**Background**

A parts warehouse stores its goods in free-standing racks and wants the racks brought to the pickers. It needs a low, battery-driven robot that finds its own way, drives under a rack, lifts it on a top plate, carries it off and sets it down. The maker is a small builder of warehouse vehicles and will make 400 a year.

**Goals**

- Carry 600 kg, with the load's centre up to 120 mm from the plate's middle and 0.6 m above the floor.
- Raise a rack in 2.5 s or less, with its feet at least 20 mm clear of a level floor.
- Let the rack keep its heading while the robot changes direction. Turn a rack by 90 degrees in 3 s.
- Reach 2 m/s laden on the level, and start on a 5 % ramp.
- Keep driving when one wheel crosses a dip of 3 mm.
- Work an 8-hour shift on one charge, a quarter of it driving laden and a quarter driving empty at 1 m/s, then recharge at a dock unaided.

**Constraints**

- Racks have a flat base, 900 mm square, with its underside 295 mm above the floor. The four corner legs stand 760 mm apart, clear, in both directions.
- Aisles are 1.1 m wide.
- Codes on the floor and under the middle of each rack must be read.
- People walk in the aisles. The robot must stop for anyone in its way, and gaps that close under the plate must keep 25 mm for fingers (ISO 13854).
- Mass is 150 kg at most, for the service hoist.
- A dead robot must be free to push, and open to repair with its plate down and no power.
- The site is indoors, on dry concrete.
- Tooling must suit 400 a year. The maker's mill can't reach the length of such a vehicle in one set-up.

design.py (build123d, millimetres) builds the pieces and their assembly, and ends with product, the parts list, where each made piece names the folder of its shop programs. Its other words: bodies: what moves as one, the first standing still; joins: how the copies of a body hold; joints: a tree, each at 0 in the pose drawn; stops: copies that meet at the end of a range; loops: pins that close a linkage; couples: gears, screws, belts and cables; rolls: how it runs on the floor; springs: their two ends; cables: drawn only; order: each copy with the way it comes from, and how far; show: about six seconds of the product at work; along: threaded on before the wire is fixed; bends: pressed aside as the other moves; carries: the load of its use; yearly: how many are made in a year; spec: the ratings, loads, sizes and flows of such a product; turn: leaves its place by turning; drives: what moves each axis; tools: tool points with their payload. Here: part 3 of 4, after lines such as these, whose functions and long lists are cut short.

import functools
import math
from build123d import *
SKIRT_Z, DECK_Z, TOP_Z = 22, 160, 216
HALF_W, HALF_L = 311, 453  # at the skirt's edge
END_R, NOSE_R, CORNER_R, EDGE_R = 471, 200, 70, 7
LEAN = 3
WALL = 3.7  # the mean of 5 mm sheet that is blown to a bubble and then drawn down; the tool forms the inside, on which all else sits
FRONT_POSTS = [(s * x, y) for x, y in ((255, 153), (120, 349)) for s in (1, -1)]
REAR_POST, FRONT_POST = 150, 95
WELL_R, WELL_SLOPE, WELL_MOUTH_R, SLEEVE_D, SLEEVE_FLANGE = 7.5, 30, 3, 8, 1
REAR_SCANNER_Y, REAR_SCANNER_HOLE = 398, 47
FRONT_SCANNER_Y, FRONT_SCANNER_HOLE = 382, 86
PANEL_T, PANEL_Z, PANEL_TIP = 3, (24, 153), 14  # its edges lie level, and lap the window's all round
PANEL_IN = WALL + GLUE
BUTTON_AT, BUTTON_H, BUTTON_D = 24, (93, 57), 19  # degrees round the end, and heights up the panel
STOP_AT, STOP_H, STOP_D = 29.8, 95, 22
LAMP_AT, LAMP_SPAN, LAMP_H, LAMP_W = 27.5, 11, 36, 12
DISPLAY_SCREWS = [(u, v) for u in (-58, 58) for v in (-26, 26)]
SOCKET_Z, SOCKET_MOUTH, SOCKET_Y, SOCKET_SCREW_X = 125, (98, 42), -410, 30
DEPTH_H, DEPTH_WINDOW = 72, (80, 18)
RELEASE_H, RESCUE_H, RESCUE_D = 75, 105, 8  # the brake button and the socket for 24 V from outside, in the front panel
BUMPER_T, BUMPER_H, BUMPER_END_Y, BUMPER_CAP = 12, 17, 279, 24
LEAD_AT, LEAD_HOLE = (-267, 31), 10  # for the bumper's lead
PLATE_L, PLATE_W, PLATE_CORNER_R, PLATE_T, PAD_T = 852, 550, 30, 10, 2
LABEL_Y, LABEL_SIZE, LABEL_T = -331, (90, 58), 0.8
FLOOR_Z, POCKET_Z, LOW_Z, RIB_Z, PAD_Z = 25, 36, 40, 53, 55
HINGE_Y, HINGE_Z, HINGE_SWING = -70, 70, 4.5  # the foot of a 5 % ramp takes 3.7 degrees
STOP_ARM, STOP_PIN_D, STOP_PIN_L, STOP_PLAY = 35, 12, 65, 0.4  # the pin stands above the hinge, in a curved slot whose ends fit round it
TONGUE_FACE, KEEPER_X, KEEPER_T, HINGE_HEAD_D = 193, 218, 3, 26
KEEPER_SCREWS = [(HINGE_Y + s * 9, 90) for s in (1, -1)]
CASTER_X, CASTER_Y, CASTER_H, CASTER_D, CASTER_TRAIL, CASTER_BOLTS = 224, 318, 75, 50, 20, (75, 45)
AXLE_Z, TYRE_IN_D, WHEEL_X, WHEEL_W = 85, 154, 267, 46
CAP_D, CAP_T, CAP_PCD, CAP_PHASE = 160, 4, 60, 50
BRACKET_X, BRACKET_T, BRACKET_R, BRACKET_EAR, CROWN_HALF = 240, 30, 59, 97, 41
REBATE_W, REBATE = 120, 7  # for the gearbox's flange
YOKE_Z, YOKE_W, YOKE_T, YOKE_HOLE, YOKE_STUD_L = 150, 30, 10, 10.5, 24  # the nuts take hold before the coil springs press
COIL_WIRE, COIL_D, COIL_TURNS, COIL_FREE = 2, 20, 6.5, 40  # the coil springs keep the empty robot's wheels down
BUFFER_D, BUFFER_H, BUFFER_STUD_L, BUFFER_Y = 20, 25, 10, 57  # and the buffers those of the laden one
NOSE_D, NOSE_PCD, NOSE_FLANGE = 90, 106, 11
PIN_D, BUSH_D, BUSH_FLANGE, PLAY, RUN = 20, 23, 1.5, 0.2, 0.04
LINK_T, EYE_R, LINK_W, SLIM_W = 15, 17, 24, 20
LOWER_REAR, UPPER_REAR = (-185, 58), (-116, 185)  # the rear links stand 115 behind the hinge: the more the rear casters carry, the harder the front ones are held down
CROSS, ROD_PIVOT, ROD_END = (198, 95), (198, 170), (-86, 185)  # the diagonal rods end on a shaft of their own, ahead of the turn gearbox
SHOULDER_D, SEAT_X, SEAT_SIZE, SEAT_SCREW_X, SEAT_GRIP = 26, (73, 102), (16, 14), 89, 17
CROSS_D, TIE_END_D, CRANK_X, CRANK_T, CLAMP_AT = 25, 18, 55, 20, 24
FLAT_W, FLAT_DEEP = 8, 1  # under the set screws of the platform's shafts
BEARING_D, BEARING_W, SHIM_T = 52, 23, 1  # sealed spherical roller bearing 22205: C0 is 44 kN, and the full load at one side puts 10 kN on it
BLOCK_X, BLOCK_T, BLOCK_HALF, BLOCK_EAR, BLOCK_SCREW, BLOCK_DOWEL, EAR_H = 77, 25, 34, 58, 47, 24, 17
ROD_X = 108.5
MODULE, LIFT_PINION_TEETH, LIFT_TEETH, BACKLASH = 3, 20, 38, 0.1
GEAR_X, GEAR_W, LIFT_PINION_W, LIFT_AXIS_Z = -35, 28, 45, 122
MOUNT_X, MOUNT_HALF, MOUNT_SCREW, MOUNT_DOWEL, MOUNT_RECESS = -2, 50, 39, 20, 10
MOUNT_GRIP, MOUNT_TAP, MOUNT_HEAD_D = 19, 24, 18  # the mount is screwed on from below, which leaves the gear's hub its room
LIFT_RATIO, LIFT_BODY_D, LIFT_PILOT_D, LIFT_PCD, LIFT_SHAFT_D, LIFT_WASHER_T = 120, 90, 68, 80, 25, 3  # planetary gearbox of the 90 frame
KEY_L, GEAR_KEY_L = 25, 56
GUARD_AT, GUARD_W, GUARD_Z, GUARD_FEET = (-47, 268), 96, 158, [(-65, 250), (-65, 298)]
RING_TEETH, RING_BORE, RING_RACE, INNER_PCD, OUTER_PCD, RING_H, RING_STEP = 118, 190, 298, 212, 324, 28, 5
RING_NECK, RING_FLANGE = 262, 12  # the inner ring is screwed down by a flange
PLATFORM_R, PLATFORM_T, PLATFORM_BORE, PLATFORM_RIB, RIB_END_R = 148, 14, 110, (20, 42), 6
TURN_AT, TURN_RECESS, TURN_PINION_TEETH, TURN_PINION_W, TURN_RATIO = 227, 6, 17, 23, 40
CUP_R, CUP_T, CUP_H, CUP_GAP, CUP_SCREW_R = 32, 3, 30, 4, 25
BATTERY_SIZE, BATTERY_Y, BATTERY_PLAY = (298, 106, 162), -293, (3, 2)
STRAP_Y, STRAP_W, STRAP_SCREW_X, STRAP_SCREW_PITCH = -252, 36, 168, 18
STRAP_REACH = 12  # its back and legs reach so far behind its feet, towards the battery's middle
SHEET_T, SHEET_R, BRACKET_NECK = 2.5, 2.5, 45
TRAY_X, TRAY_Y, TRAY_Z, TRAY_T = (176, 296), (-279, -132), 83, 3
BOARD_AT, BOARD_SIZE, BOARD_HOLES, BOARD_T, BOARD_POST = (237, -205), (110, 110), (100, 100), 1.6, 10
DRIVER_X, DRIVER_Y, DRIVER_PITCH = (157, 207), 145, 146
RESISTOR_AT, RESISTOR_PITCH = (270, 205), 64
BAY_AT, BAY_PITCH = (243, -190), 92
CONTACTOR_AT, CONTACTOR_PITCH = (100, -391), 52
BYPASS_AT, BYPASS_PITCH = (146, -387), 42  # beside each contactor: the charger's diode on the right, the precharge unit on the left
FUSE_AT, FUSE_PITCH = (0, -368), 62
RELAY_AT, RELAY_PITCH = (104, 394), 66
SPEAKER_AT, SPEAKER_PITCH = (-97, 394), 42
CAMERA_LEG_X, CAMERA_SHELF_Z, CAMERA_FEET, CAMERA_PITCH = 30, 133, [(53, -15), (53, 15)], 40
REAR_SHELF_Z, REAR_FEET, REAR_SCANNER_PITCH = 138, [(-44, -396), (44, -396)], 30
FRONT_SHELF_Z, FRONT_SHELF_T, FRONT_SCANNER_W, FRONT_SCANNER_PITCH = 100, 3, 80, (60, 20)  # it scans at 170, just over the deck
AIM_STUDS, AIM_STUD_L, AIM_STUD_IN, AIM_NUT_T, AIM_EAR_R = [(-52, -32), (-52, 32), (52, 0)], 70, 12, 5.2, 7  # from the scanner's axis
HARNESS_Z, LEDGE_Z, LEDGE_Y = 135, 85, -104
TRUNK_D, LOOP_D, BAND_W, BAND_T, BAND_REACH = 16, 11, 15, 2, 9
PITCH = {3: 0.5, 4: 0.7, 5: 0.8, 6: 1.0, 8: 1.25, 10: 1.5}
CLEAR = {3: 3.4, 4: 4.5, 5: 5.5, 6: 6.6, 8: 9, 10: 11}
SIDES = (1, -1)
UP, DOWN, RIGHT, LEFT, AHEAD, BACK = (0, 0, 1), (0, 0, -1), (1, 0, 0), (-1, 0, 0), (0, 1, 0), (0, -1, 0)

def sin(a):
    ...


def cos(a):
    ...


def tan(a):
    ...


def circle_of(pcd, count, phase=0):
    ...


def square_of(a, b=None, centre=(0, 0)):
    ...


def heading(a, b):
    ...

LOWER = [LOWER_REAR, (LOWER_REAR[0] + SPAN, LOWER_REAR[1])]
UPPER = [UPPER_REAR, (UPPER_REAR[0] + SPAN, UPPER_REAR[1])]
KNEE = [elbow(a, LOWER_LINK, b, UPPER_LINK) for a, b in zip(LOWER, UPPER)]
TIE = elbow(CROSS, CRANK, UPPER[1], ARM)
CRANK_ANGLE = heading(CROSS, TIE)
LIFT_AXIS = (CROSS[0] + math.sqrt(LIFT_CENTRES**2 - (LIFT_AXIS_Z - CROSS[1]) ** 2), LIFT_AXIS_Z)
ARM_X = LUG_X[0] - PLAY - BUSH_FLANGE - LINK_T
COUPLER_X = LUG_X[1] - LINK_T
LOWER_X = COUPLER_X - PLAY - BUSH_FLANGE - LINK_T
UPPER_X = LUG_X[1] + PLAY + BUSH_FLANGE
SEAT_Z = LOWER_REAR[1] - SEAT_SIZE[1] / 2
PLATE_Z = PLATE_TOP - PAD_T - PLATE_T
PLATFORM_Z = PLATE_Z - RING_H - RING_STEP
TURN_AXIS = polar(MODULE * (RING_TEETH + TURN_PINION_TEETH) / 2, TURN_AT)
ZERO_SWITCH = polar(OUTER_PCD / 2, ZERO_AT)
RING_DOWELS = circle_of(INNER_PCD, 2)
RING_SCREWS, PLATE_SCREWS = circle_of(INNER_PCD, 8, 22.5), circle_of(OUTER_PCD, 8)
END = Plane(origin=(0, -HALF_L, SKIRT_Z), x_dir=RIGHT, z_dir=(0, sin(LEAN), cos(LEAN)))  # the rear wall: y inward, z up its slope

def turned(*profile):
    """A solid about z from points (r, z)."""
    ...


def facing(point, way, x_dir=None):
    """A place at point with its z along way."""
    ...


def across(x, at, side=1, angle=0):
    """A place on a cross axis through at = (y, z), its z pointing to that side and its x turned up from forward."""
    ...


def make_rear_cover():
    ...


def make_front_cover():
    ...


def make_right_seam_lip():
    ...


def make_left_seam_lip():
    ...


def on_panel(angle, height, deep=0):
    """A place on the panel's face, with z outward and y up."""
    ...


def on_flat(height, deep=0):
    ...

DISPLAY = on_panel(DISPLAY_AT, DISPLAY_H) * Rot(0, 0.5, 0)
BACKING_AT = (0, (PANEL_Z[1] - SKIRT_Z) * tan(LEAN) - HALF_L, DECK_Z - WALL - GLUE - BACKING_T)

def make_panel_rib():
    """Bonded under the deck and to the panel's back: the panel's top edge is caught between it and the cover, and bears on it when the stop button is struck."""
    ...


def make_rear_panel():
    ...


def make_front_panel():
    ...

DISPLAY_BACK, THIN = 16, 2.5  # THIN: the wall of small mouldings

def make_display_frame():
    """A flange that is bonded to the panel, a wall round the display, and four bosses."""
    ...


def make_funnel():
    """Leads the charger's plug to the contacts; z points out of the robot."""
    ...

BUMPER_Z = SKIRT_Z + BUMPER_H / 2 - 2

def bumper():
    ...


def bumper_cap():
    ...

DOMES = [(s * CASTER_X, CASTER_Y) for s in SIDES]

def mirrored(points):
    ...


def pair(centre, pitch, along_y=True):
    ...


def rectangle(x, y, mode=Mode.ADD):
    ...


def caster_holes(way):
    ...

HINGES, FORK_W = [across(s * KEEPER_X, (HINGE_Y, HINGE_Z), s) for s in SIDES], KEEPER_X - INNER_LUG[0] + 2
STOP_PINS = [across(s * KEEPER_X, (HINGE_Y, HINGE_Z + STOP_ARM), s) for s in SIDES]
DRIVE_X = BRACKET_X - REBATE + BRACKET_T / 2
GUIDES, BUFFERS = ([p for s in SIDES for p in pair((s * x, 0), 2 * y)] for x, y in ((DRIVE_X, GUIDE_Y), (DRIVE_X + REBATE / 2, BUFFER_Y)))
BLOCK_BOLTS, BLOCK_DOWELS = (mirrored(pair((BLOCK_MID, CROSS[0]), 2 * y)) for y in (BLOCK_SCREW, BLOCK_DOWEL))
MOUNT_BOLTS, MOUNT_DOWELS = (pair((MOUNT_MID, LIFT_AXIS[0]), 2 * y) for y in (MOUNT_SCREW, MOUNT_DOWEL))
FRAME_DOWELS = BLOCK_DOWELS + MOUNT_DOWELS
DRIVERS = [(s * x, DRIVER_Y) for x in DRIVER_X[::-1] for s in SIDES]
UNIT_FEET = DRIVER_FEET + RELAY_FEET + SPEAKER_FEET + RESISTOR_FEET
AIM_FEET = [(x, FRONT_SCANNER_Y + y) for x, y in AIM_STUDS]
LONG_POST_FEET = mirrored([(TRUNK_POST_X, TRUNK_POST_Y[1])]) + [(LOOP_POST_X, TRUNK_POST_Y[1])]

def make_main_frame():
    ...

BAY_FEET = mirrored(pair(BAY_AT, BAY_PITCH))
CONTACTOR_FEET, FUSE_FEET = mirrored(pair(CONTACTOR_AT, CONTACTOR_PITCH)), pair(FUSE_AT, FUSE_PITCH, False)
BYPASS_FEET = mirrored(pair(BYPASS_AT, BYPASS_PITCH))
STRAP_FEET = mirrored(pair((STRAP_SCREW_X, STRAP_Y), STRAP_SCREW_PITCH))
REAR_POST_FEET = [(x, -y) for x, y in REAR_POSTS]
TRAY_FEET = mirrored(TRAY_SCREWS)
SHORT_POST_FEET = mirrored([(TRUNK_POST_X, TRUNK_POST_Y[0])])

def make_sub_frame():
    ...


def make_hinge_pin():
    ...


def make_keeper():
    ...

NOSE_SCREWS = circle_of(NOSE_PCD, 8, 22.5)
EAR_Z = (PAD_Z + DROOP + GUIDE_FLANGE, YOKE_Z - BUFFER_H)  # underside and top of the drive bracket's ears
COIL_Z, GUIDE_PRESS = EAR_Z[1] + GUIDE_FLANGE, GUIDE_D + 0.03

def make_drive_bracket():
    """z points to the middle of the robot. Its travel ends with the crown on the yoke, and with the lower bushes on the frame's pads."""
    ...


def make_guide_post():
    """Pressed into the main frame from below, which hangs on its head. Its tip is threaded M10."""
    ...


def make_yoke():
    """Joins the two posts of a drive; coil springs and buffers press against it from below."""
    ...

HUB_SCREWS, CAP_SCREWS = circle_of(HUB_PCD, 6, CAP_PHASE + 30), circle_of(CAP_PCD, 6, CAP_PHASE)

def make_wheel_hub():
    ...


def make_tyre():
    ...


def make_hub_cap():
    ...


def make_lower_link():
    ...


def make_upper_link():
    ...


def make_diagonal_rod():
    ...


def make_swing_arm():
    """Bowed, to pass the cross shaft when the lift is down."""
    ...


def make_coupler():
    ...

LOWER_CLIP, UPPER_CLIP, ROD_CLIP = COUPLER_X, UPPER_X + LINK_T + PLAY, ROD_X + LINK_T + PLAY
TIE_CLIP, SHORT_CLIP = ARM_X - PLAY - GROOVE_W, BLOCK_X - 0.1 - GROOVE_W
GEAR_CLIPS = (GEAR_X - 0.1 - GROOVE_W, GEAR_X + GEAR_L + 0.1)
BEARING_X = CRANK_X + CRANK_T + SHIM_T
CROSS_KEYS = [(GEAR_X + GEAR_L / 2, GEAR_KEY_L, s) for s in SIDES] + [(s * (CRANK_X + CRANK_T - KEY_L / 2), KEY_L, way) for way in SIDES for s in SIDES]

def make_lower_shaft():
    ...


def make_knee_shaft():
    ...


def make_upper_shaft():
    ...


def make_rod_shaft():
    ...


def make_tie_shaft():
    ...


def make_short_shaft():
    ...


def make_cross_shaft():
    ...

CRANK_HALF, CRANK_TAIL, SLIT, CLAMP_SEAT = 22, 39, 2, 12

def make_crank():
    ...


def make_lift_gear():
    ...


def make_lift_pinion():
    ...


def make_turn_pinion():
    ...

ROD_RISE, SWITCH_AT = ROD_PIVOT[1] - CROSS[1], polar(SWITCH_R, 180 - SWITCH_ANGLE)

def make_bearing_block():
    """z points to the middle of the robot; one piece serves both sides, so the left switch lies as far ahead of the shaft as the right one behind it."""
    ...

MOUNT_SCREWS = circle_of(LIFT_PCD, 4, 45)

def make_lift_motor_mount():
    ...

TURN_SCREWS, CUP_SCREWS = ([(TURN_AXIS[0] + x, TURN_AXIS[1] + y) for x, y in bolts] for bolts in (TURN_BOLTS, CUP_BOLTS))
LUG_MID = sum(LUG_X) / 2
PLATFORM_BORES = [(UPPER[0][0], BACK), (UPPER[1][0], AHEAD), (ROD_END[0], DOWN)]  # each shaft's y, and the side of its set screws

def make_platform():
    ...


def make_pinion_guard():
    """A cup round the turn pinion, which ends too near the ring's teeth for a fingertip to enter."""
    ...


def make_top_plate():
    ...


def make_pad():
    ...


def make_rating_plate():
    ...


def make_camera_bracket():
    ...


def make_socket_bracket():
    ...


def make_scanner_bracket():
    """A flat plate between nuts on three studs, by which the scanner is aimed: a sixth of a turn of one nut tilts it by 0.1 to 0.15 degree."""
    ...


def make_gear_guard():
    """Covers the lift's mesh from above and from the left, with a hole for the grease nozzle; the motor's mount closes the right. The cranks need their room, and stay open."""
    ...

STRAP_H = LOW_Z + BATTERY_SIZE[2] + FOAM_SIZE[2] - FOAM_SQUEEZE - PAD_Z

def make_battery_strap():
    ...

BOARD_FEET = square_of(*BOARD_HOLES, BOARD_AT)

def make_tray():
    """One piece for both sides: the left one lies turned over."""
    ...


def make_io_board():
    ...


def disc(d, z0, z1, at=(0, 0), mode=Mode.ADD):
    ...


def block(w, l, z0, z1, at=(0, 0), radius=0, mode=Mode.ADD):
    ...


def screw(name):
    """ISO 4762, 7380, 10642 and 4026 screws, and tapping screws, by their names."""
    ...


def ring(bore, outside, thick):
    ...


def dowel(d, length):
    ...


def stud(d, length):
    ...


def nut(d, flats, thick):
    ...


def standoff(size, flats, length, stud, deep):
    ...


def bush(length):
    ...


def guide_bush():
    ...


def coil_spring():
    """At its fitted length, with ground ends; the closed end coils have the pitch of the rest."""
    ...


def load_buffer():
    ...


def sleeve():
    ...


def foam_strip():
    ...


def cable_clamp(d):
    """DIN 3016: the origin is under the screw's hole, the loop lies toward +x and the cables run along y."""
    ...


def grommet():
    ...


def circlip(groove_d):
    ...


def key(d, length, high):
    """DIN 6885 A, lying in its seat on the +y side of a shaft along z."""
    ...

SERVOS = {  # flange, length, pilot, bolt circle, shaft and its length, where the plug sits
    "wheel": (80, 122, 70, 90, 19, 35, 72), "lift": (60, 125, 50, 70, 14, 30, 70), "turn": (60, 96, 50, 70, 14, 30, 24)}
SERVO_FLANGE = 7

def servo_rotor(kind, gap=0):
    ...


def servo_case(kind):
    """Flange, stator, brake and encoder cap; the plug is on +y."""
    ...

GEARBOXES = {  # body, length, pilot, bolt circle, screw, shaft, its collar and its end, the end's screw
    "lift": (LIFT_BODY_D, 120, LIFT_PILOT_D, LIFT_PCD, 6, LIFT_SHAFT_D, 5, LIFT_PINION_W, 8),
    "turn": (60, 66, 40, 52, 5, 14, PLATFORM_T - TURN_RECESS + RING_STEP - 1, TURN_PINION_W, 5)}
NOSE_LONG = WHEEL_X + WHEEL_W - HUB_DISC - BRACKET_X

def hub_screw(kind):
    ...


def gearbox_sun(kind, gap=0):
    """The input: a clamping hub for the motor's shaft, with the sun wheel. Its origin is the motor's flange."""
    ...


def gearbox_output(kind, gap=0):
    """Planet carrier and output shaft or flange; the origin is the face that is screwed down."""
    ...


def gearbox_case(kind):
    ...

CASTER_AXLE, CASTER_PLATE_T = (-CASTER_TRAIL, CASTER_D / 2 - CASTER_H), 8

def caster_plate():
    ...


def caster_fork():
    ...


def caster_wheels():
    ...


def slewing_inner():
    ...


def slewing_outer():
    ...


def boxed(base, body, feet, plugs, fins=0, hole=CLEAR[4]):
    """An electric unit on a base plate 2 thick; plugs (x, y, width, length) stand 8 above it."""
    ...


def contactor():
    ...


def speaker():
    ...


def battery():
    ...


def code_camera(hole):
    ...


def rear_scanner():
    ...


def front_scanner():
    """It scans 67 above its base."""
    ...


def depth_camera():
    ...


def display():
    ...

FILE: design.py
def lamp():
    """Its origin lies on the axis of the end's arc."""
    face = END_R - PANEL_IN
    back = face - PANEL_T - 0.1
    with BuildPart() as part:
        for inner, outer, high, span in ((back, face, LAMP_W, LAMP_SPAN), (back - 2, back, LAMP_W + 5, LAMP_SPAN + 1)):
            with BuildSketch(Plane.XZ.rotated((0, 0, -90 - span / 2))):
                rectangle((inner, outer), (-high / 2, high / 2))
            revolve(axis=Axis.Z, revolution_arc=span)
    return part.part


def push_button():
    return turned((0, -22), (BUTTON_D / 2, -22), (BUTTON_D / 2, 0), (11, 0), (11, 1), (9.5, 2), (7, 2), (7, 1.4), (6, 1.4), (6, 2.2), (0, 2.2))


def rescue_socket():
    return turned((0, -13), (3.25, -13), (3.25, -8), (RESCUE_D / 2, -8), (RESCUE_D / 2, 0), (5, 0), (5, 2), (2.8, 2), (2.8, -8), (0, -8))


def stop_button():
    return turned((0, -38), (STOP_D / 2, -38), (STOP_D / 2, 0), (14.5, 0), (14.5, 4), (9, 5), (9, 9), (15.5, 9), (16, 10), (16, 15), (14, 17.5), (8, 19), (0, 19.4))


def charging_contacts():
    """z points into the robot."""
    with BuildPart() as part:
        block(70, 19, 0, 4, radius=2)
        block(42, 19, 4, 20, radius=2)
        for at in pair((0, 0), 20, False):
            disc(7, -11, 0, at)
        for at in pair((0, 0), 2 * SOCKET_SCREW_X, False):
            disc(4, 0, 4, at, Mode.SUBTRACT)
    return part.part


def proximity_switch():
    return turned((0, 0), (4, 0), (4, -32), (2.5, -33), (2.5, -37), (0, -37))


# ================================================================ where everything goes
def mesh_angle(line, wheel_angle, wheel_teeth, pinion_teeth):
    """The angle of a pinion that lies in the direction `line` from its wheel."""
    return line + 180 + ((line - wheel_angle) * wheel_teeth / 360 % 1 + 0.5) * 360 / pinion_teeth


def at_height(points, z):
    return [Pos(x, y, z) for x, y in points]


def on(place, points, z=0, flip=False):
    return [place * Pos(x, y, z) * Rot(180 * flip, 0, 0) for x, y in points]


ABOUT = [Rot(0, 0, 0), Rot(0, 0, 180)]  # right and left, or rear and front
AXLES = [turn * across(0, (0, AXLE_Z)) for turn in ABOUT]
NOSES, WHEELS = ([axle * Pos(0, 0, x) for axle in AXLES] for x in (BRACKET_X, WHEEL_X))
WHEEL_MOTORS = [nose * Pos(0, 0, -NOSE_FLANGE) for nose in NOSES]
CASTERS = [Pos(x, way * y, CASTER_H) for way in SIDES for x, y in DOMES]
CRANKSHAFT = across(0, CROSS, 1, CRANK_ANGLE)
MOUNT = across(MOUNT_X, LIFT_AXIS)
LIFT_BOX = facing((MOUNT_X + BLOCK_T - MOUNT_RECESS, *LIFT_AXIS), LEFT, DOWN)
LIFT_MOTOR = LIFT_BOX * Pos(0, 0, -GEARBOXES["lift"][1])
LIFT_OUT = across(MOUNT_X + BLOCK_T - MOUNT_RECESS, LIFT_AXIS, -1, mesh_angle(heading(CROSS, LIFT_AXIS), CRANK_ANGLE, LIFT_TEETH, LIFT_PINION_TEETH))
LIFT_PINION = LIFT_OUT * Pos(0, 0, GEARBOXES["lift"][6])
TURN_BOX = Pos(*TURN_AXIS, PLATFORM_Z - PLATFORM_T + TURN_RECESS)
TURN_MOTOR = TURN_BOX * Pos(0, 0, -GEARBOXES["turn"][1])
MOTORS = list(zip(WHEEL_MOTORS + [LIFT_MOTOR, TURN_MOTOR], ("wheel", "wheel", "lift", "turn")))
TURN_OUT = TURN_BOX * Rot(0, 0, mesh_angle(TURN_AT, 0, RING_TEETH, TURN_PINION_TEETH))
TURN_PINION = TURN_OUT * Pos(0, 0, GEARBOXES["turn"][6])
BLOCKS = [facing((s * (BLOCK_X + BLOCK_T), *CROSS), (-s, 0, 0), (0, -s, 0)) for s in SIDES]
SWITCHES = [place * Pos(*SWITCH_AT, BLOCK_T + 0.5) for place in BLOCKS] + [Pos(*ZERO_SWITCH, PLATFORM_Z + RING_STEP - 1.5)]
SWITCH_NUTS = [place * Pos(0, 0, -deep - 4) for place, deep in zip(SWITCHES, (BLOCK_T + 0.5, BLOCK_T + 0.5, RING_STEP - 1.5 + PLATFORM_T))]
ENDS = [turn * END.location for turn in ABOUT]
BUTTONS = [ENDS[0] * on_panel(BUTTON_AT, h) for h in BUTTON_H] + [ENDS[1] * on_panel(BUTTON_AT, RELEASE_H)]
RESCUE = ENDS[1] * on_panel(BUTTON_AT, RESCUE_H)
STOPS = [end * on_panel(STOP_AT, STOP_H) for end in ENDS]
LAMPS = [end * Pos(0, HALF_L, LAMP_H) * Rot(0, 0, s * LAMP_AT) for end in ENDS for s in SIDES]
BUMPER_CAPS = [turn * facing((s * (HALF_W + 0.1 - (BUMPER_Z - SKIRT_Z) * tan(LEAN)), BUMPER_CAP / 2 - BUMPER_END_Y, BUMPER_Z), BACK, (s * cos(LEAN), 0, sin(LEAN))) for turn in ABOUT for s in SIDES]
POST_TOPS = at_height(REAR_POST_FEET, PAD_Z + REAR_POST) + at_height(FRONT_POSTS, PAD_Z + FRONT_POST)
TRAY_TOP = TRAY_Z + TRAY_T
BOARD = Pos(-BOARD_AT[0], BOARD_AT[1], TRAY_TOP + BOARD_POST)
CONTACTS = facing((0, SOCKET_Y + SHEET_T, SOCKET_Z), AHEAD)
KEYS = [CRANKSHAFT * Pos(0, 0, x) * ABOUT[s < 0] for x, _, s in CROSS_KEYS]
AIM_NUTS = [place for z in (PAD_Z, FRONT_SHELF_Z - AIM_NUT_T, FRONT_SHELF_Z + FRONT_SHELF_T) for place in at_height(AIM_FEET, z)]  # one locks each stud, and two hold the plate
HARNESS_POSTS = at_height(SHORT_POST_FEET + LONG_POST_FEET, HARNESS_Z)
GROMMETS = [turn * facing((WALL / cos(LEAN) + (LEAD_AT[1] - SKIRT_Z) * tan(LEAN) - HALF_W, *LEAD_AT), (-cos(LEAN), 0, sin(LEAN))) for turn in ABOUT]

# Each link: its piece, the body that it is, its two pivots, its inner face, and whether its bushes' flanges lie outside
HANDS = ("right", "left")
LINKS = [(piece, f"{hand} {name}", s, a, b, x, outside) for piece, name, a, b, x, outside in (
    ("Lower link", "rear lower link", LOWER[0], KNEE[0], LOWER_X, True), ("Lower link", "front lower link", LOWER[1], KNEE[1], LOWER_X, True),
    ("Upper link", "rear upper link", UPPER[0], KNEE[0], UPPER_X, False), ("Upper link", "front upper link", UPPER[1], KNEE[1], UPPER_X, False),
    ("Swing arm", "swing arm", TIE, UPPER[1], ARM_X, True), ("Diagonal rod", "diagonal rod", ROD_PIVOT, ROD_END, ROD_X, False)) for hand, s in zip(HANDS, SIDES)]
BUSHES = [across(s * (x + LINK_T * outside), at, -s if outside else s) for _, _, s, a, b, x, outside in LINKS for at in (a, b)]
# Each pair of circlips: its shaft, the pivot and the groove's inner face
CLIPS = [(shaft, at, s, x) for shaft, at, x in (
    ("Lower shaft-1", LOWER[0], LOWER_CLIP), ("Lower shaft-2", LOWER[1], LOWER_CLIP), ("Knee shaft-1", KNEE[0], UPPER_CLIP), ("Knee shaft-2", KNEE[1], UPPER_CLIP),
    ("Upper shaft-1", UPPER[0], UPPER_CLIP), ("Upper shaft-2", UPPER[1], UPPER_CLIP), ("Rod shaft-1", ROD_END, ROD_CLIP), ("Tie shaft-1", TIE, TIE_CLIP),
    ("Short shaft", ROD_PIVOT, SHORT_CLIP), ("Short shaft", ROD_PIVOT, ROD_CLIP)) for s in SIDES]


def link_places(piece):
    return [across(min(s * x, s * (x + LINK_T)), a, 1, heading(a, b)) for name, _, s, a, b, x, _ in LINKS if name == piece]


def copies(shape, places):
    return [shape.moved(place) for place in places]


SCREWS = {  # each kind of fastening: its screw, and the places of the heads. Those in metal all go in with medium thread locker
    "Keeper screw, thread lock": ("ISO7380 M5x12", [across(s * (KEEPER_X + KEEPER_T), at, s) for s in SIDES for at in KEEPER_SCREWS]),
    "Caster screw": ("ISO7380 M8x20", on(Pos(0, 0, CASTER_H - CASTER_PLATE_T), caster_holes(1) + caster_holes(-1), 0, True)),
    "Drive screw": ("ISO4762 M10x35", at_height(BLOCK_BOLTS, PAD_Z + EAR_H)),
    "Mount screw": ("ISO4762 M10x40", on(Pos(0, 0, PAD_Z - MOUNT_GRIP), MOUNT_BOLTS, 0, True)),
    "Wheel gearbox screw": ("ISO4762 M5x25", [p for nose in NOSES for p in on(nose, NOSE_SCREWS, -NOSE_FLANGE, True)]),
    "Motor screw": ("ISO4762 M5x16", [p for place, kind in MOTORS for p in on(place, circle_of(SERVOS[kind][3], 4, 45), -SERVO_FLANGE, True)]),
    "Input clamp screw": ("ISO4762 M4x10", [place * hub_screw(kind) for place, kind in MOTORS]),
    "Hub screw": ("ISO10642 M6x16", [p for place in WHEELS for p in on(place, HUB_SCREWS, WHEEL_W - 0.2)]),
    "Cap screw": ("ISO10642 M4x10", [p for place in WHEELS for p in on(place, CAP_SCREWS, WHEEL_W + CAP_T - 0.2)]),
    "Shaft screw": ("ISO4762 M8x30", on(Pos(0, 0, SEAT_Z - SEAT_GRIP), mirrored([(SEAT_SCREW_X, y) for y, _ in LOWER]), 0, True)),
    "Clamp screw": ("ISO4762 M8x30", [CRANKSHAFT * facing((-CLAMP_AT, CLAMP_SEAT, s * (CRANK_X + CRANK_T / 2)), AHEAD) for s in SIDES]),
    "Coupler set screw": ("ISO4026 M6x6", [Pos(s * (COUPLER_X + LINK_T / 2), y, z + (PIN_D - RUN) / 2 + 6) for s in SIDES for y, z in KNEE]),
    "Platform set screw": ("ISO4026 M6x8", [facing((s * LUG_MID, y, UPPER_REAR[1]), way) * Pos(0, 0, PIN_D / 2 - FLAT_DEEP + 8) for y, way in PLATFORM_BORES for s in SIDES]),
    "Lift gearbox screw": ("ISO7380 M6x25", on(MOUNT, MOUNT_SCREWS, 0, True)),
    "Lift pinion screw, thread lock": ("ISO7380 M8x16", [LIFT_PINION * Pos(0, 0, LIFT_PINION_W + LIFT_WASHER_T)]),
    "Turn gearbox screw": ("ISO7380 M5x16", at_height(TURN_SCREWS, PLATFORM_Z)),
    "Turn pinion screw, thread lock": ("ISO7380 M5x12", [TURN_PINION * Pos(0, 0, TURN_PINION_W + 2)]),
    "Gear guard screw": ("ISO7380 M6x12", at_height(GUARD_FEET, PAD_Z + SHEET_T)),
    "Pinion guard screw": ("ISO10642 M4x10", at_height(CUP_SCREWS, PLATFORM_Z + CUP_T - 0.2)),
    "Harness screw": ("ISO7380 M6x12", [place * Pos(0, 0, BAND_T) for place in HARNESS_POSTS]),
    "Ring screw": ("ISO4762 M8x25", at_height(RING_SCREWS, PLATFORM_Z + RING_FLANGE)),
    "Plate screw": ("ISO10642 M8x25", at_height(PLATE_SCREWS, PLATE_Z + PLATE_T - 0.2)),
    "Front unit screw, thread lock": ("ISO4762 M4x10", at_height(UNIT_FEET, LOW_Z + 2) + at_height(CAMERA_FEET, LOW_Z + SHEET_T)),
    "Rear unit screw, thread lock": ("ISO4762 M4x10", at_height(BAY_FEET + CONTACTOR_FEET + BYPASS_FEET + FUSE_FEET, LOW_Z + 2) + at_height(REAR_FEET, LOW_Z + SHEET_T)),
    "Camera screw": ("ISO4762 M4x14", at_height(square_of(CAMERA_PITCH), CAMERA_SHELF_Z + SHEET_T + 6)),
    "Front scanner screw": ("ISO4762 M4x8", on(Pos(0, FRONT_SCANNER_Y, FRONT_SHELF_Z), square_of(*FRONT_SCANNER_PITCH), 0, True)),
    "Rear scanner screw": ("ISO4762 M3x8", on(Pos(0, -REAR_SCANNER_Y, REAR_SHELF_Z), pair((0, 5), REAR_SCANNER_PITCH, False), 0, True)),
    "Socket screw": ("TAPPING 3.5x16", on(CONTACTS, pair((0, 0), 2 * SOCKET_SCREW_X, False), 4)),
    "Display screw": ("TAPPING 2.9x9.5", on(ENDS[0] * DISPLAY, DISPLAY_SCREWS, -DISPLAY_BACK - 5, True)),
    "Tray screw, thread lock": ("ISO7380 M5x10", at_height(TRAY_FEET, TRAY_TOP)),
    "Board screw": ("ISO4762 M3x6", at_height(BOARD_FEET, TRAY_TOP + 2) + on(BOARD, square_of(*BOARD_HOLES), BOARD_T)),
    "Strap screw, thread lock": ("ISO7380 M6x12", at_height(STRAP_FEET, PAD_Z + SHEET_T)),

    "Cover screw": ("ISO7380 M6x12", [place * Pos(0, 0, WALL + SLEEVE_FLANGE) for place in POST_TOPS]),
}


def screws(name):
    return copies(screw(SCREWS[name][0]), SCREWS[name][1])


if __name__ == "__main__":
    servo_driver = boxed((32, DRIVER_PITCH + 10), (32, 130, 84), pair((0, 0), DRIVER_PITCH), [(0, y, 16, 28) for y in (-42, 0, 42)], 9)
    bypass = boxed((28, BYPASS_PITCH + 10), (28, 30, 24), pair((0, 0), BYPASS_PITCH), [(0, y, 12, 9) for y in (-9, 9)])
    assembly = Compound(children=[
        make_main_frame(),  # Main frame-1
        make_sub_frame(),  # Sub frame-1
        *copies(bush(20), [across(s * TONGUE_FACE, (HINGE_Y, HINGE_Z), -s) for s in SIDES]),  # Hinge bush
        *copies(make_hinge_pin(), HINGES),  # Hinge pin
        *copies(dowel(STOP_PIN_D, STOP_PIN_L), [place * Pos(0, 0, -STOP_PIN_L) for place in STOP_PINS]),  # Stop pin
        *copies(make_keeper(), [across(x, (HINGE_Y, HINGE_Z)) for x in (KEEPER_X, -KEEPER_X - KEEPER_T)]),  # Keeper plate
        *screws("Keeper screw, thread lock"),  # Keeper screw, thread lock
        *copies(caster_plate(), CASTERS),  # Caster plate
        *copies(caster_fork(), CASTERS),  # Caster fork
        *copies(caster_wheels(), [place * across(0, CASTER_AXLE) for place in CASTERS]),  # Caster wheel
        *screws("Caster screw"),  # Caster screw
        *copies(dowel(8, 20), at_height(FRAME_DOWELS, PAD_Z - 12) + at_height(RING_DOWELS, PLATFORM_Z - 12)),  # Dowel
        *screws("Drive screw"),  # Drive screw
        *copies(make_drive_bracket(), [nose * Pos(0, 0, BRACKET_T - REBATE) * Rot(0, 180, 0) for nose in NOSES]),  # Drive bracket
        *copies(make_guide_post(), at_height(GUIDES, FLOOR_Z)),  # Guide post
        *copies(guide_bush(), [facing((*p, z), way) for p in GUIDES for z, way in zip(EAR_Z, (UP, DOWN))]),  # Guide bush
        *copies(coil_spring(), at_height(GUIDES, COIL_Z)),  # Wheel spring
        *copies(load_buffer(), at_height(BUFFERS, EAR_Z[1])),  # Load buffer
        *copies(make_yoke(), [Pos(s * DRIVE_X, 0, YOKE_Z) * Rot(0, 0, 90) for s in SIDES]),  # Yoke
        *copies(nut(10, 16, 8.4), at_height(GUIDES, YOKE_Z + YOKE_T)),  # Yoke nut, thread lock
        *copies(gearbox_case("wheel"), NOSES),  # Wheel gearbox housing
        *copies(gearbox_output("wheel"), NOSES),  # Wheel gearbox flange
        *copies(gearbox_sun("wheel"), WHEEL_MOTORS),  # Wheel gearbox sun
        *copies(servo_case("wheel"), WHEEL_MOTORS),  # Wheel motor stator
        *copies(servo_rotor("wheel"), WHEEL_MOTORS),  # Wheel motor rotor
        *screws("Wheel gearbox screw"),  # Wheel gearbox screw
        *screws("Motor screw"),  # Motor screw
        *screws("Input clamp screw"),  # Input clamp screw
        *copies(make_wheel_hub(), WHEELS),  # Wheel hub
        *copies(make_tyre(), WHEELS),  # Tyre
        *copies(make_hub_cap(), [place * Pos(0, 0, WHEEL_W) for place in WHEELS]),  # Hub cap
        *screws("Hub screw"),  # Hub screw
        *screws("Cap screw"),  # Cap screw
        *copies(make_lower_shaft(), [across(0, at) for at in LOWER]),  # Lower shaft
        *screws("Shaft screw"),  # Shaft screw
        *copies(make_knee_shaft(), [across(0, at) for at in KNEE]),  # Knee shaft
        *copies(make_lower_link(), link_places("Lower link")),  # Lower link
        *copies(make_upper_link(), link_places("Upper link")),  # Upper link
        *copies(make_swing_arm(), link_places("Swing arm")),  # Swing arm
        *copies(make_diagonal_rod(), link_places("Diagonal rod")),  # Diagonal rod
        *copies(make_coupler(), [across(x, KNEE[0]) for x in (COUPLER_X, -COUPLER_X - LINK_T)]),  # Coupler
        *screws("Coupler set screw"),  # Coupler set screw
        *copies(bush(LINK_T), BUSHES),  # Link bush
        *copies(circlip(19), [across(s * (x + 0.05), at, s, 180 * (shaft == "Tie shaft-1") + 90) for shaft, at, s, x in CLIPS]),  # Circlip
        *copies(make_short_shaft(), [across(0, ROD_PIVOT, s) for s in SIDES]),  # Short shaft
        *copies(make_upper_shaft(), [across(0, UPPER[0], 1, 180), across(0, UPPER[1])]),  # Upper shaft
        across(0, ROD_END, 1, -90) * make_rod_shaft(),  # Rod shaft-1
        CRANKSHAFT * make_cross_shaft(),  # Cross shaft-1
        across(0, TIE) * make_tie_shaft(),  # Tie shaft-1
        CRANKSHAFT * Pos(0, 0, GEAR_X) * make_lift_gear(),  # Lift gear-1
        *copies(key(CROSS_D, GEAR_KEY_L, 7), KEYS[:2]),  # Gear key
        *copies(circlip(23.9), [CRANKSHAFT * Pos(0, 0, x + 0.05) * Rot(0, 0, 180) for x in GEAR_CLIPS]),  # Gear circlip
        *copies(make_crank(), [CRANKSHAFT * Pos(0, 0, x) for x in (CRANK_X, -CRANK_X - CRANK_T)]),  # Crank
        *copies(key(CROSS_D, KEY_L, 7), KEYS[2:]),  # Crank key
        *screws("Clamp screw"),  # Clamp screw
        *copies(ring(CROSS_D + 0.1, 31, SHIM_T), [across(s * (CRANK_X + CRANK_T), CROSS, s) for s in SIDES]),  # Shim ring
        *copies(ring(CROSS_D, 32, BEARING_W), [across(s * BEARING_X, CROSS, s) for s in SIDES]),  # Bearing inner ring
        *copies(ring(32.1, BEARING_D, BEARING_W), [across(s * BEARING_X, CROSS, s) for s in SIDES]),  # Bearing outer ring
        *copies(make_bearing_block(), BLOCKS),  # Bearing block
        *copies(proximity_switch(), SWITCHES),  # Proximity switch
        *copies(nut(8, 13, 4), SWITCH_NUTS),  # Switch nut
        MOUNT * make_lift_motor_mount(),  # Lift motor mount-1
        *screws("Mount screw"),  # Mount screw
        LIFT_BOX * gearbox_case("lift"),  # Lift gearbox housing-1
        LIFT_OUT * gearbox_output("lift"),  # Lift gearbox shaft-1
        LIFT_MOTOR * gearbox_sun("lift"),  # Lift gearbox sun-1
        LIFT_MOTOR * servo_case("lift"),  # Lift motor stator-1
        LIFT_MOTOR * servo_rotor("lift"),  # Lift motor rotor-1
        *screws("Lift gearbox screw"),  # Lift gearbox screw
        LIFT_PINION * make_lift_pinion(),  # Lift pinion-1
        LIFT_PINION * Pos(0, 0, LIFT_PINION_W / 2) * key(LIFT_SHAFT_D, LIFT_PINION_W - 5, 7),  # Lift pinion key-1
        LIFT_PINION * Pos(0, 0, LIFT_PINION_W) * ring(CLEAR[8], 36, LIFT_WASHER_T),  # Lift pinion washer-1
        *screws("Lift pinion screw, thread lock"),  # Lift pinion screw, thread lock
        Pos(*GUARD_AT, PAD_Z) * ABOUT[1] * make_gear_guard(),  # Gear guard-1
        *screws("Gear guard screw"),  # Gear guard screw
        Pos(0, 0, PLATFORM_Z) * make_platform(),  # Platform-1
        *screws("Platform set screw"),  # Platform set screw
        TURN_BOX * gearbox_case("turn"),  # Turn gearbox housing-1
        TURN_OUT * gearbox_output("turn"),  # Turn gearbox shaft-1
        TURN_MOTOR * gearbox_sun("turn"),  # Turn gearbox sun-1
        TURN_MOTOR * servo_case("turn"),  # Turn motor stator-1
        TURN_MOTOR * servo_rotor("turn"),  # Turn motor rotor-1
        *screws("Turn gearbox screw"),  # Turn gearbox screw
        Pos(*TURN_AXIS, PLATFORM_Z) * make_pinion_guard(),  # Pinion guard-1
        *screws("Pinion guard screw"),  # Pinion guard screw
        TURN_PINION * make_turn_pinion(),  # Turn pinion-1
        TURN_PINION * Pos(0, 0, TURN_PINION_W / 2) * key(14, TURN_PINION_W - 5, 5),  # Turn pinion key-1
        TURN_PINION * Pos(0, 0, TURN_PINION_W) * ring(5.5, 20, 2),  # Turn pinion washer-1
        *screws("Turn pinion screw, thread lock"),  # Turn pinion screw, thread lock
        Pos(0, 0, PLATFORM_Z) * slewing_inner(),  # Slewing ring inner-1
        Pos(0, 0, PLATFORM_Z) * slewing_outer(),  # Slewing ring gear-1
        *screws("Ring screw"),  # Ring screw
        Pos(0, 0, PLATE_Z) * make_top_plate(),  # Top plate-1
        *screws("Plate screw"),  # Plate screw
        Pos(0, 0, PLATE_Z + PLATE_T) * make_pad(),  # Pad-1
        Pos(0, LABEL_Y, PLATE_Z + PLATE_T) * make_rating_plate(),  # Rating plate-1
        Pos(CAMERA_LEG_X, 0, LOW_Z) * make_camera_bracket(),  # Camera bracket-1
        Pos(0, 0, CAMERA_SHELF_Z + SHEET_T) * Rot(0, 0, 180) * code_camera(CLEAR[4]),  # Rack camera-1
        Pos(0, 0, CAMERA_SHELF_Z) * Rot(180, 0, 0) * code_camera(4),  # Floor camera-1
        *screws("Camera screw"),  # Camera screw
        *copies(servo_driver, at_height(DRIVERS[:2], LOW_Z)),  # Wheel driver
        Pos(*DRIVERS[2], LOW_Z) * servo_driver,  # Lift driver-1
        Pos(*DRIVERS[3], LOW_Z) * servo_driver,  # Turn driver-1
        Pos(*RELAY_AT, LOW_Z) * boxed((RELAY_PITCH + 10, 45), (52, 45, 70), pair((0, 0), RELAY_PITCH, False), [(0, y, 46, 10) for y in (-15, 15)]),  # Safety relay-1
        Pos(*SPEAKER_AT, LOW_Z) * speaker(),  # Speaker-1
        *copies(boxed((30, RESISTOR_PITCH + 10), (30, 52, 20), pair((0, 0), RESISTOR_PITCH), [(0, -16, 12, 10)]), at_height(mirrored([RESISTOR_AT]), LOW_Z)),  # Braking resistor
        *copies(stud(6, AIM_STUD_L), at_height(AIM_FEET, PAD_Z - AIM_STUD_IN + AIM_STUD_L)),  # Aiming stud
        *copies(nut(6, 10, AIM_NUT_T), AIM_NUTS),  # Aiming nut
        Pos(0, FRONT_SCANNER_Y, FRONT_SHELF_Z) * make_scanner_bracket(),  # Scanner bracket-1
        Pos(0, FRONT_SCANNER_Y, FRONT_SHELF_Z + FRONT_SHELF_T) * front_scanner(),  # Front scanner-1
        *screws("Front scanner screw"),  # Front scanner screw
        *screws("Front unit screw, thread lock"),  # Front unit screw, thread lock
        Pos(*BAY_AT, LOW_Z) * boxed((72, BAY_PITCH + 10), (72, 78, 22), pair((0, 0), BAY_PITCH), [(-26, 0, 16, 70)]),  # Network switch-1
        Pos(-BAY_AT[0], BAY_AT[1], LOW_Z) * boxed((72, BAY_PITCH + 10), (72, 78, 24), pair((0, 0), BAY_PITCH), [(26, 0, 12, 50)]),  # Converter-1
        *copies(contactor(), at_height(mirrored([CONTACTOR_AT]), LOW_Z)),  # Contactor
        Pos(*BYPASS_AT, LOW_Z) * bypass,  # Charging diode-1
        Pos(-BYPASS_AT[0], BYPASS_AT[1], LOW_Z) * bypass,  # Precharge unit-1
        Pos(*FUSE_AT, LOW_Z) * boxed((FUSE_PITCH + 10, 20), (48, 20, 22), pair((0, 0), FUSE_PITCH, False), [(x, 0, 10, 10) for x in (-16, 16)]),  # Fuse-1
        Pos(0, SOCKET_Y, LOW_Z) * Rot(0, 0, 90) * make_socket_bracket(),  # Socket bracket-1
        facing((0, SOCKET_Y, SOCKET_Z), BACK) * make_funnel(),  # Charging funnel-1
        CONTACTS * charging_contacts(),  # Charging contacts-1
        *screws("Socket screw"),  # Socket screw
        Pos(0, -REAR_SCANNER_Y, REAR_SHELF_Z + SHEET_T) * rear_scanner(),  # Rear scanner-1
        *screws("Rear scanner screw"),  # Rear scanner screw
        *screws("Rear unit screw, thread lock"),  # Rear unit screw, thread lock
        *copies(make_tray(), [Pos(0, 0, TRAY_Z), Pos(0, 0, TRAY_TOP) * Rot(0, 180, 0)]),  # Tray
        *screws("Tray screw, thread lock"),  # Tray screw, thread lock
        Pos(*BOARD_AT, TRAY_TOP) * boxed(BOARD_SIZE, (108, 84, 42), square_of(*BOARD_HOLES), [(x, 0, 16, 70) for x in (-40, -16)] + [(40, 30, 9, 9)], 4, CLEAR[3]),  # Controller-1
        *copies(standoff(3, 5.5, BOARD_POST, 5, 6), on(BOARD, square_of(*BOARD_HOLES), -BOARD_POST)),  # Board standoff
        BOARD * make_io_board(),  # IO board-1
        *screws("Board screw"),  # Board screw
        Pos(0, BATTERY_Y, LOW_Z) * battery(),  # Battery-1
        Pos(0, STRAP_Y, PAD_Z) * make_battery_strap(),  # Battery strap-1
        Pos(0, STRAP_Y - STRAP_REACH, PAD_Z + STRAP_H) * foam_strip(),  # Strap pad-1
        *screws("Strap screw, thread lock"),  # Strap screw, thread lock
        *copies(standoff(6, 10, HARNESS_Z - LEDGE_Z, 10, 14), at_height(SHORT_POST_FEET, LEDGE_Z)),  # Short harness post
        *copies(standoff(6, 10, HARNESS_Z - PAD_Z, 10, 14), at_height(LONG_POST_FEET, PAD_Z)),  # Long harness post
        *copies(cable_clamp(TRUNK_D), [place * turn for place, turn in zip(HARNESS_POSTS, ABOUT * 2)]),  # Trunk clamp
        HARNESS_POSTS[-1] * cable_clamp(LOOP_D),  # Loop clamp-1
        *screws("Harness screw"),  # Harness screw
        *copies(standoff(6, 10, REAR_POST, 10, 14), at_height(REAR_POST_FEET, PAD_Z)),  # Rear post
        *copies(standoff(6, 10, FRONT_POST, 10, 14), at_height(FRONT_POSTS, PAD_Z)),  # Front post
        make_rear_cover(),  # Rear cover-1
        ABOUT[1] * make_front_cover(),  # Front cover-1
        make_right_seam_lip(),  # Right seam lip-1
        make_left_seam_lip(),  # Left seam lip-1
        *copies(sleeve(), POST_TOPS),  # Cover sleeve
        *screws("Cover screw"),  # Cover screw
        ENDS[0] * make_rear_panel(),  # Rear panel-1
        ENDS[1] * make_front_panel(),  # Front panel-1
        *copies(make_panel_rib(), [turn * Pos(*BACKING_AT) for turn in ABOUT]),  # Panel rib
        ENDS[0] * DISPLAY * make_display_frame(),  # Display frame-1
        ENDS[0] * DISPLAY * display(),  # Display-1
        *screws("Display screw"),  # Display screw
        BUTTONS[0] * push_button(),  # Power button-1
        BUTTONS[1] * push_button(),  # Reset button-1
        BUTTONS[2] * push_button(),  # Brake button-1
        *copies(nut(BUTTON_D, 22, 3), [place * Pos(0, 0, -PANEL_T - 3.15) for place in BUTTONS]),  # Button nut
        RESCUE * rescue_socket(),  # Rescue socket-1
        RESCUE * Pos(0, 0, -PANEL_T - 4.05) * nut(RESCUE_D, 13, 4),  # Socket nut-1
        *copies(stop_button(), STOPS),  # Emergency stop button
        *copies(nut(STOP_D, 26, 5), [place * Pos(0, 0, -PANEL_T - 5.22) for place in STOPS]),  # Stop button nut
        *copies(lamp(), LAMPS),  # Light strip
        ENDS[1] * on_flat(DEPTH_H) * depth_camera(),  # Depth camera-1
        *copies(grommet(), GROMMETS),  # Grommet
        *copies(bumper(), ABOUT),  # Bumper
        *copies(bumper_cap(), BUMPER_CAPS),  # Bumper cap
    ])


# ================================================================ the product
def some(piece, first, last=None):
    return [f"{piece}-{k}" for k in range(first, (last or first) + 1)]


def every(name):
    return some(name, 1, len(SCREWS[name][1]))


def one_of(*pieces, k=1):
    return [f"{piece}-{k}" for piece in pieces]


def made(material, finish, **more):
    return dict(material=material, finish=finish, **more)


def bought(name, finish, grams, material="mild steel S235", threads=(), **more):
    return dict(bought=name, finish=finish, grams=grams, material=material, **({"threads": list(threads)} if threads else {}), **more)


def thread(d, start, end, male=False, pitch=None):
    return {"male": male, "d": d, "pitch": pitch or PITCH[d], "from": list(start), "to": list(end)}


def taps(d, points, z0, z1):
    return [thread(d, (*p, z0), (*p, z1)) for p in points]


def drive_train(name, kind, motor, gearbox, grams, output):
    """The pieces of a bought servo motor and its gearbox."""
    back = -(NOSE_FLANGE if kind == "wheel" else GEARBOXES[kind][1])
    case = taps(5, circle_of(SERVOS[kind][3], 4, 45), back, back + 10.5)
    if kind == "wheel":
        out = taps(6, HUB_SCREWS, NOSE_LONG, NOSE_LONG - 9)
    else:
        _, _, _, bolts, size, _, collar, wide, end = GEARBOXES[kind]
        case, out = case + taps(size, circle_of(bolts, 4, 45), 0, -12), taps(end, [(0, 0)], collar + wide - 0.5, collar + wide - 13.5)
    return {f"{name} motor stator": bought(motor, "black paint", grams[0]), f"{name} motor rotor": bought(motor, "steel", grams[1]),
            f"{name} gearbox housing": bought(gearbox, "aluminium", grams[2], threads=case), f"{name} gearbox {output}": bought(gearbox, "steel", grams[3], threads=out),
            f"{name} gearbox sun": bought(gearbox, "steel", grams[4], threads=[thread(4, *[(hub_screw(kind) * Pos(0, 0, z)).position for z in (-3.75, -12)])])}


ALU, CAST, LINK_STEEL, SHAFT_STEEL, SHEET = "aluminium 6061-T6", "aluminium A356", "structural steel S355", "alloy steel 42CrMo4", "steel DC01"
SHELL, PANEL, PLATE = "#ecebee paint", "#26272b plastic", "#55555a"
CASTER = "twin-wheel swivel caster 50 mm, 250 kg, polyurethane, height 75, holes 75 x 45"
SLEWING = "four-point ball slewing ring bearing 190 x 360 x 33, sealed, 118 outside teeth, module 3, inner ring flanged, with dowel hole and slot"
ROLLER_BEARING = f"sealed spherical roller bearing 22205-2RS, {CROSS_D} x {BEARING_D} x {BEARING_W}, C0 44 kN"

MADE = {
    "Main frame": made(CAST, "aluminium"), "Sub frame": made(CAST, "aluminium"), "Platform": made(CAST, "aluminium", threads=[thread(8, (*ZERO_SWITCH, 0), (*ZERO_SWITCH, -PLATFORM_T), pitch=1)]),
    **{name: made(SHAFT_STEEL, "steel") for name in ("Hinge pin", "Lower shaft", "Knee shaft", "Short shaft", "Upper shaft", "Rod shaft", "Cross shaft", "Tie shaft")},
    **{name: made(SHAFT_STEEL, "blackened steel") for name in ("Lift gear", "Lift pinion", "Turn pinion")},
    **{name: made(LINK_STEEL, "zinc steel") for name in ("Lower link", "Upper link", "Swing arm", "Diagonal rod", "Coupler")}, "Crank": made(SHAFT_STEEL, "zinc steel"),
    **{name: made(ALU, "aluminium") for name in ("Drive bracket", "Lift motor mount", "Wheel hub")},
    "Bearing block": made(ALU, "aluminium", threads=[thread(8, (*SWITCH_AT, 0), (*SWITCH_AT, BLOCK_T), pitch=1)]),
    **{name: made(SHEET, "zinc steel") for name in ("Keeper plate", "Camera bracket", "Scanner bracket", "Socket bracket", "Tray", "Battery strap")},
    "Tyre": made("TPU", "black rubber"),  # polyurethane, 95 Shore A
    "Hub cap": made(ALU, "#4a4a4e paint"), "Top plate": made(ALU, "#2e2e32 paint"), "Pad": made("rubber EPDM", PLATE + " rubber"),
    "Rating plate": made("aluminium 5052-H32", "aluminium"), "Gear guard": made(SHEET, "zinc steel"),
    "Rear cover": made("ABS", SHELL), "Front cover": made("ABS", SHELL), "Rear panel": made("ABS", PANEL), "Front panel": made("ABS", PANEL),
    "Right seam lip": made("PA12", "white plastic"), "Left seam lip": made("PA12", "white plastic"),
    "Display frame": made("ABS", "black plastic"), "Charging funnel": made("ABS V0", "black plastic"), "IO board": made("FR4", "green plastic"), "Pinion guard": made("PA12", "black plastic"),
    "Panel rib": made("ABS", PANEL), "Guide post": made(SHAFT_STEEL, "steel"), "Yoke": made(LINK_STEEL, "zinc steel"),
}
BOUGHT = {
    **{name: {"bought": size} for name, (size, _) in SCREWS.items()},
    "Cap screw": {"bought": SCREWS["Cap screw"][0], "finish": "blackened steel"},
    "Dowel": {"bought": "ISO2338 8x20"}, "Switch nut": {"bought": "ISO4035 M8x1"}, "Yoke nut, thread lock": {"bought": "ISO4032 M10"},
    "Aiming stud": {"bought": f"ROD M6x{AIM_STUD_L}"}, "Aiming nut": {"bought": "ISO4032 M6"}, "Rescue socket": {"bought": "JACK 5.5x2.1"}, "Socket nut": {"bought": "ISO4035 M8x1"},
    "Bearing inner ring": bought(ROLLER_BEARING, "steel", 65, "bearing steel 100Cr6"), "Bearing outer ring": bought(ROLLER_BEARING, "steel", 195, "bearing steel 100Cr6"),
    "Stop pin": bought(f"hardened dowel pin ISO 8734 {STOP_PIN_D} x {STOP_PIN_L}", "steel", 58, "bearing steel 100Cr6"),
    "Hinge bush": bought("flanged plain bush 20 x 23 x 21.5, PTFE lined bronze", "bronze", 20, "phosphor bronze"),
    "Link bush": bought("flanged plain bush 20 x 23 x 16.5, PTFE lined bronze", "bronze", 16, "phosphor bronze"),
    "Guide bush": bought("flanged plain bush 16 x 18 x 17, PTFE lined bronze", "bronze", 9, "phosphor bronze"),
    "Wheel spring": bought(f"compression spring, wire {COIL_WIRE}, mean diameter {COIL_D}, {COIL_FREE} mm free, 4.5 N/mm, ends closed and ground", "zinc steel", 10, "spring steel"),
    "Load buffer": bought(f"polyurethane buffer {BUFFER_D} x {BUFFER_H}, 90 Shore A, 300 N/mm, with stud M6 x {BUFFER_STUD_L}", "red rubber", 15, "TPU", [thread(6, (0, 0, 0), (0, 0, -BUFFER_STUD_L), True)]),
    "Circlip": bought("circlip DIN 471 20 x 1.2", "blackened steel", 1.3, "spring steel", flexible=True),
    "Gear circlip": bought("circlip DIN 471 25 x 1.2", "blackened steel", 1.9, "spring steel", flexible=True),
    **{name: bought(f"parallel key DIN 6885 A 8 x 7 x {length}", "steel", round(0.42 * length), "steel C45") for name, length in (("Gear key", GEAR_KEY_L), ("Crank key", KEY_L))},
    "Lift pinion key": bought("parallel key DIN 6885 A 8 x 7 x 40", "steel", 17, "steel C45"), "Turn pinion key": bought("parallel key DIN 6885 A 5 x 5 x 18", "steel", 3, "steel C45"),
    "Cover sleeve": bought("flanged spacer sleeve 6.3 x 8 x 3.7, flange 14 x 1", "steel", 1.5, "stainless steel 304"),
    "Shim ring": bought(f"shim ring 25 x 31 x {SHIM_T}", "steel", 2), "Lift pinion washer": bought("shaft end washer 9 x 36 x 3", "zinc steel", 22),
    "Turn pinion washer": bought("shaft end washer 5.5 x 20 x 2", "zinc steel", 5),
    "Caster plate": bought(CASTER, "zinc steel", 470), "Caster fork": bought(CASTER, "zinc steel", 350),
    "Caster wheel": bought(CASTER, "dark grey rubber", 300, "TPU"),
    **drive_train("Wheel", "wheel", "servo motor 48 V 750 W, 2.39 N m, 3000 rpm, 80 flange, with encoder and 24 V brake 3.2 N m",
                  "planetary wheel gearbox 12:1, two stages, with taper roller output bearings and lip seal", (2300, 700, 1900, 900, 170), "flange"),
    **drive_train("Lift", "lift", "servo motor 48 V 400 W, 1.27 N m, 3000 rpm, 60 flange, with encoder and 24 V brake 1.5 N m",
                  "planetary gearbox 120:1, three stages, 90 frame, 160 N m, 250 N m peak, with taper roller output bearings for 7.5 kN", (1350, 350, 2700, 1200, 120), "shaft"),
    **drive_train("Turn", "turn", "servo motor 48 V 200 W, 0.64 N m, 3000 rpm, 60 flange, with encoder and 24 V brake 0.7 N m",
                  "planetary gearbox 40:1, 60 frame, 36 N m", (1000, 260, 850, 130, 120), "shaft"),
    "Slewing ring inner": bought(SLEWING, "steel", 5900, SHAFT_STEEL),
    "Slewing ring gear": bought(SLEWING, "blackened steel", 5800, SHAFT_STEEL, taps(8, PLATE_SCREWS, RING_STEP + RING_H, RING_STEP + RING_H - 20)),
    "Proximity switch": bought("inductive proximity switch M8 x 1, 24 V, PNP", "steel", 15, "stainless steel 304", [thread(8, (0, 0, 0), (0, 0, -32), True, 1)]),
    "Rack camera": bought("code camera with ring light, 24 V 4 W, Ethernet", "black paint", 150, ALU),
    "Floor camera": bought("code camera with ring light and tapped base, 24 V 4 W, Ethernet", "black paint", 150, ALU, taps(4, square_of(CAMERA_PITCH), 0, 6)),
    "Wheel driver": bought("servo driver 48 V, 20 A, 60 A peak, CANopen, with brake output, brake chopper and safe torque off", "black paint", 480, ALU),
    "Braking resistor": bought("braking resistor 2.7 ohm 60 W, 1.5 kJ a pulse, in an aluminium housing", "aluminium", 80, ALU),
    "Lift driver": bought("servo driver 48 V, 12 A, 36 A peak, CANopen, with brake output and safe torque off", "black paint", 450, ALU),
    "Turn driver": bought("servo driver 48 V, 6 A, 18 A peak, CANopen, with brake output and safe torque off", "black paint", 430, ALU),
    "Safety relay": bought("configurable two-channel safety relay 24 V 3 W, for stop buttons, 8k2 safety edges and a scanner's OSSDs, with monitors of speed and braking ramp (SLS, SS1-r), "
                           "two pairs of outputs, manual or automatic restart for each input, and contactor feedback", "yellow plastic", 250, "PA6"),
    "Speaker": bought("speaker 50 mm, 8 ohm 3 W", "black paint", 60),
    "Front scanner": bought("safety laser scanner, 270 degrees, protective field 5 m, two OSSDs, 24 V 6 W, Ethernet", "black plastic", 500, "PC", taps(4, square_of(*FRONT_SCANNER_PITCH), 0, 8)),
    "Rear scanner": bought("obstacle laser scanner, 5 V 1 W, serial", "black plastic", 50, "PC", taps(3, pair((0, 5), REAR_SCANNER_PITCH, False), 0, 8)),
    "Depth camera": bought("depth camera, USB, 5 V 2.5 W", "black plastic", 75, "ABS"),
    "Network switch": bought("Ethernet switch, 5 ports with passive PoE, 24 V 3 W", "dark grey paint", 200),
    "Converter": bought("DC/DC converter 48 V to 24 V, 150 W, with input fuse and output diode", "aluminium", 300, ALU),
    "Contactor": bought("DC contactor 48 V 100 A, coil 24 V 3 W, with mirror contact", "black plastic", 200, "PBT-GF30 V0"),
    "Precharge unit": bought("precharge unit 60 V: relay with coil 24 V 0.5 W, and resistor 22 ohm 25 W", "black plastic", 50, "PBT-GF30 V0"),
    "Charging diode": bought("diode module 200 V 10 A, with fuse 5 A", "black plastic", 45, "PBT-GF30 V0"),
    "Fuse": bought("fuse 60 A 80 V in its holder", "black plastic", 60, "PBT-GF30 V0"),
    "Charging contacts": bought("charging contact block, two poles, 60 V 30 A", "copper", 70, "PBT-GF30 V0"),
    "Controller": bought("industrial computer 24 V 20 W, with CAN, Wi-Fi and inertial unit", "dark grey paint", 650, ALU),
    "Battery": bought("NMC battery pack 50.4 V 30 Ah, with BMS protection, on/off input, wake on charge, thermistor and two grips", "#2c4f86 paint", 12000),
    "Board standoff": bought("hex standoff M3 x 10, male-female", "brass", 2, "brass C360", [thread(3, (0, 0, 0), (0, 0, -5), True), thread(3, (0, 0, BOARD_POST), (0, 0, BOARD_POST - 6))]),
    **{name: bought(f"hex standoff M6 x {length}, male-female", "zinc steel", round(0.68 * length), threads=[thread(6, (0, 0, 0), (0, 0, -10), True), thread(6, (0, 0, length), (0, 0, length - 14))])
       for name, length in (("Rear post", REAR_POST), ("Front post", FRONT_POST), ("Short harness post", HARNESS_Z - LEDGE_Z), ("Long harness post", HARNESS_Z - PAD_Z))},
    **{name: bought(f"rubber-lined cable clamp DIN 3016, {d} x {BAND_W}", "zinc steel", d - 2) for name, d in (("Trunk clamp", TRUNK_D), ("Loop clamp", LOOP_D))},
    "Grommet": bought("open grommet for a hole of 10, bore 8", "black rubber", 0.3, "rubber EPDM"),
    "Strap pad": bought("self-adhesive EPDM foam strip 32 x 6, cut to length", "black rubber", 7, "foam"),
    "Display": bought("display module 4.8 inch, 24 V 2 W, serial", "#ece4d8 plastic", 140, "ABS"),
    "Power button": bought("push button 19 mm, two poles, with green ring light, 24 V", "#8fe6c0 plastic", 18, "stainless steel 304", [thread(BUTTON_D, (0, 0, 0), (0, 0, -14), True, 1)]),
    "Reset button": bought("push button 19 mm with yellow ring light, 24 V", "#e3cf6a plastic", 18, "stainless steel 304", [thread(BUTTON_D, (0, 0, 0), (0, 0, -14), True, 1)]),
    "Brake button": bought("push button 19 mm, two poles, 24 V", "black plastic", 18, "stainless steel 304", [thread(BUTTON_D, (0, 0, 0), (0, 0, -14), True, 1)]),
    "Button nut": bought("panel nut M19 x 1", "steel", 3, "brass C360", [thread(BUTTON_D, (0, 0, 0), (0, 0, 3), pitch=1)]),
    "Emergency stop button": bought("emergency stop button 22 mm, two NC contacts, turn to release", "#d8343c plastic", 35, "PA6", [thread(STOP_D, (0, 0, 0), (0, 0, -16), True, 1)]),
    "Stop button nut": bought("panel nut M22 x 1", "black plastic", 2, "PA6", [thread(STOP_D, (0, 0, 0), (0, 0, 5), pitch=1)]),
    "Light strip": bought("flexible LED light strip 90 x 12 with smoked lens, 24 V 1 W", "#3a3d44 plastic", 10, "PC"),
    "Bumper": bought("safety edge 12 x 17, 8k2, cut to length", "black rubber", 180, "rubber EPDM"),
    "Bumper cap": bought("end cap for safety edge 12 x 17", "black rubber", 8, "rubber EPDM"),
}

LINK_COPIES = [f"{piece}-{[p[0] for p in LINKS[:k + 1]].count(piece)}" for k, (piece, *_) in enumerate(LINKS)]
CLIP_SHAFTS = [shaft if "-" in shaft else f"{shaft}-{1 + (s < 0)}" for shaft, _, s, _ in CLIPS]
CASTER_NAMES = [f"{end} {hand} caster" for end in ("front", "rear") for hand in HANDS]


def clips_on(*shafts):
    return [f"Circlip-{k}" for k, shaft in enumerate(CLIP_SHAFTS, 1) if shaft in shafts]


def bushes_of(k):
    return some("Link bush", 2 * k + 1, 2 * k + 2)


BODIES = {
    "main frame": ["Main frame-1"],
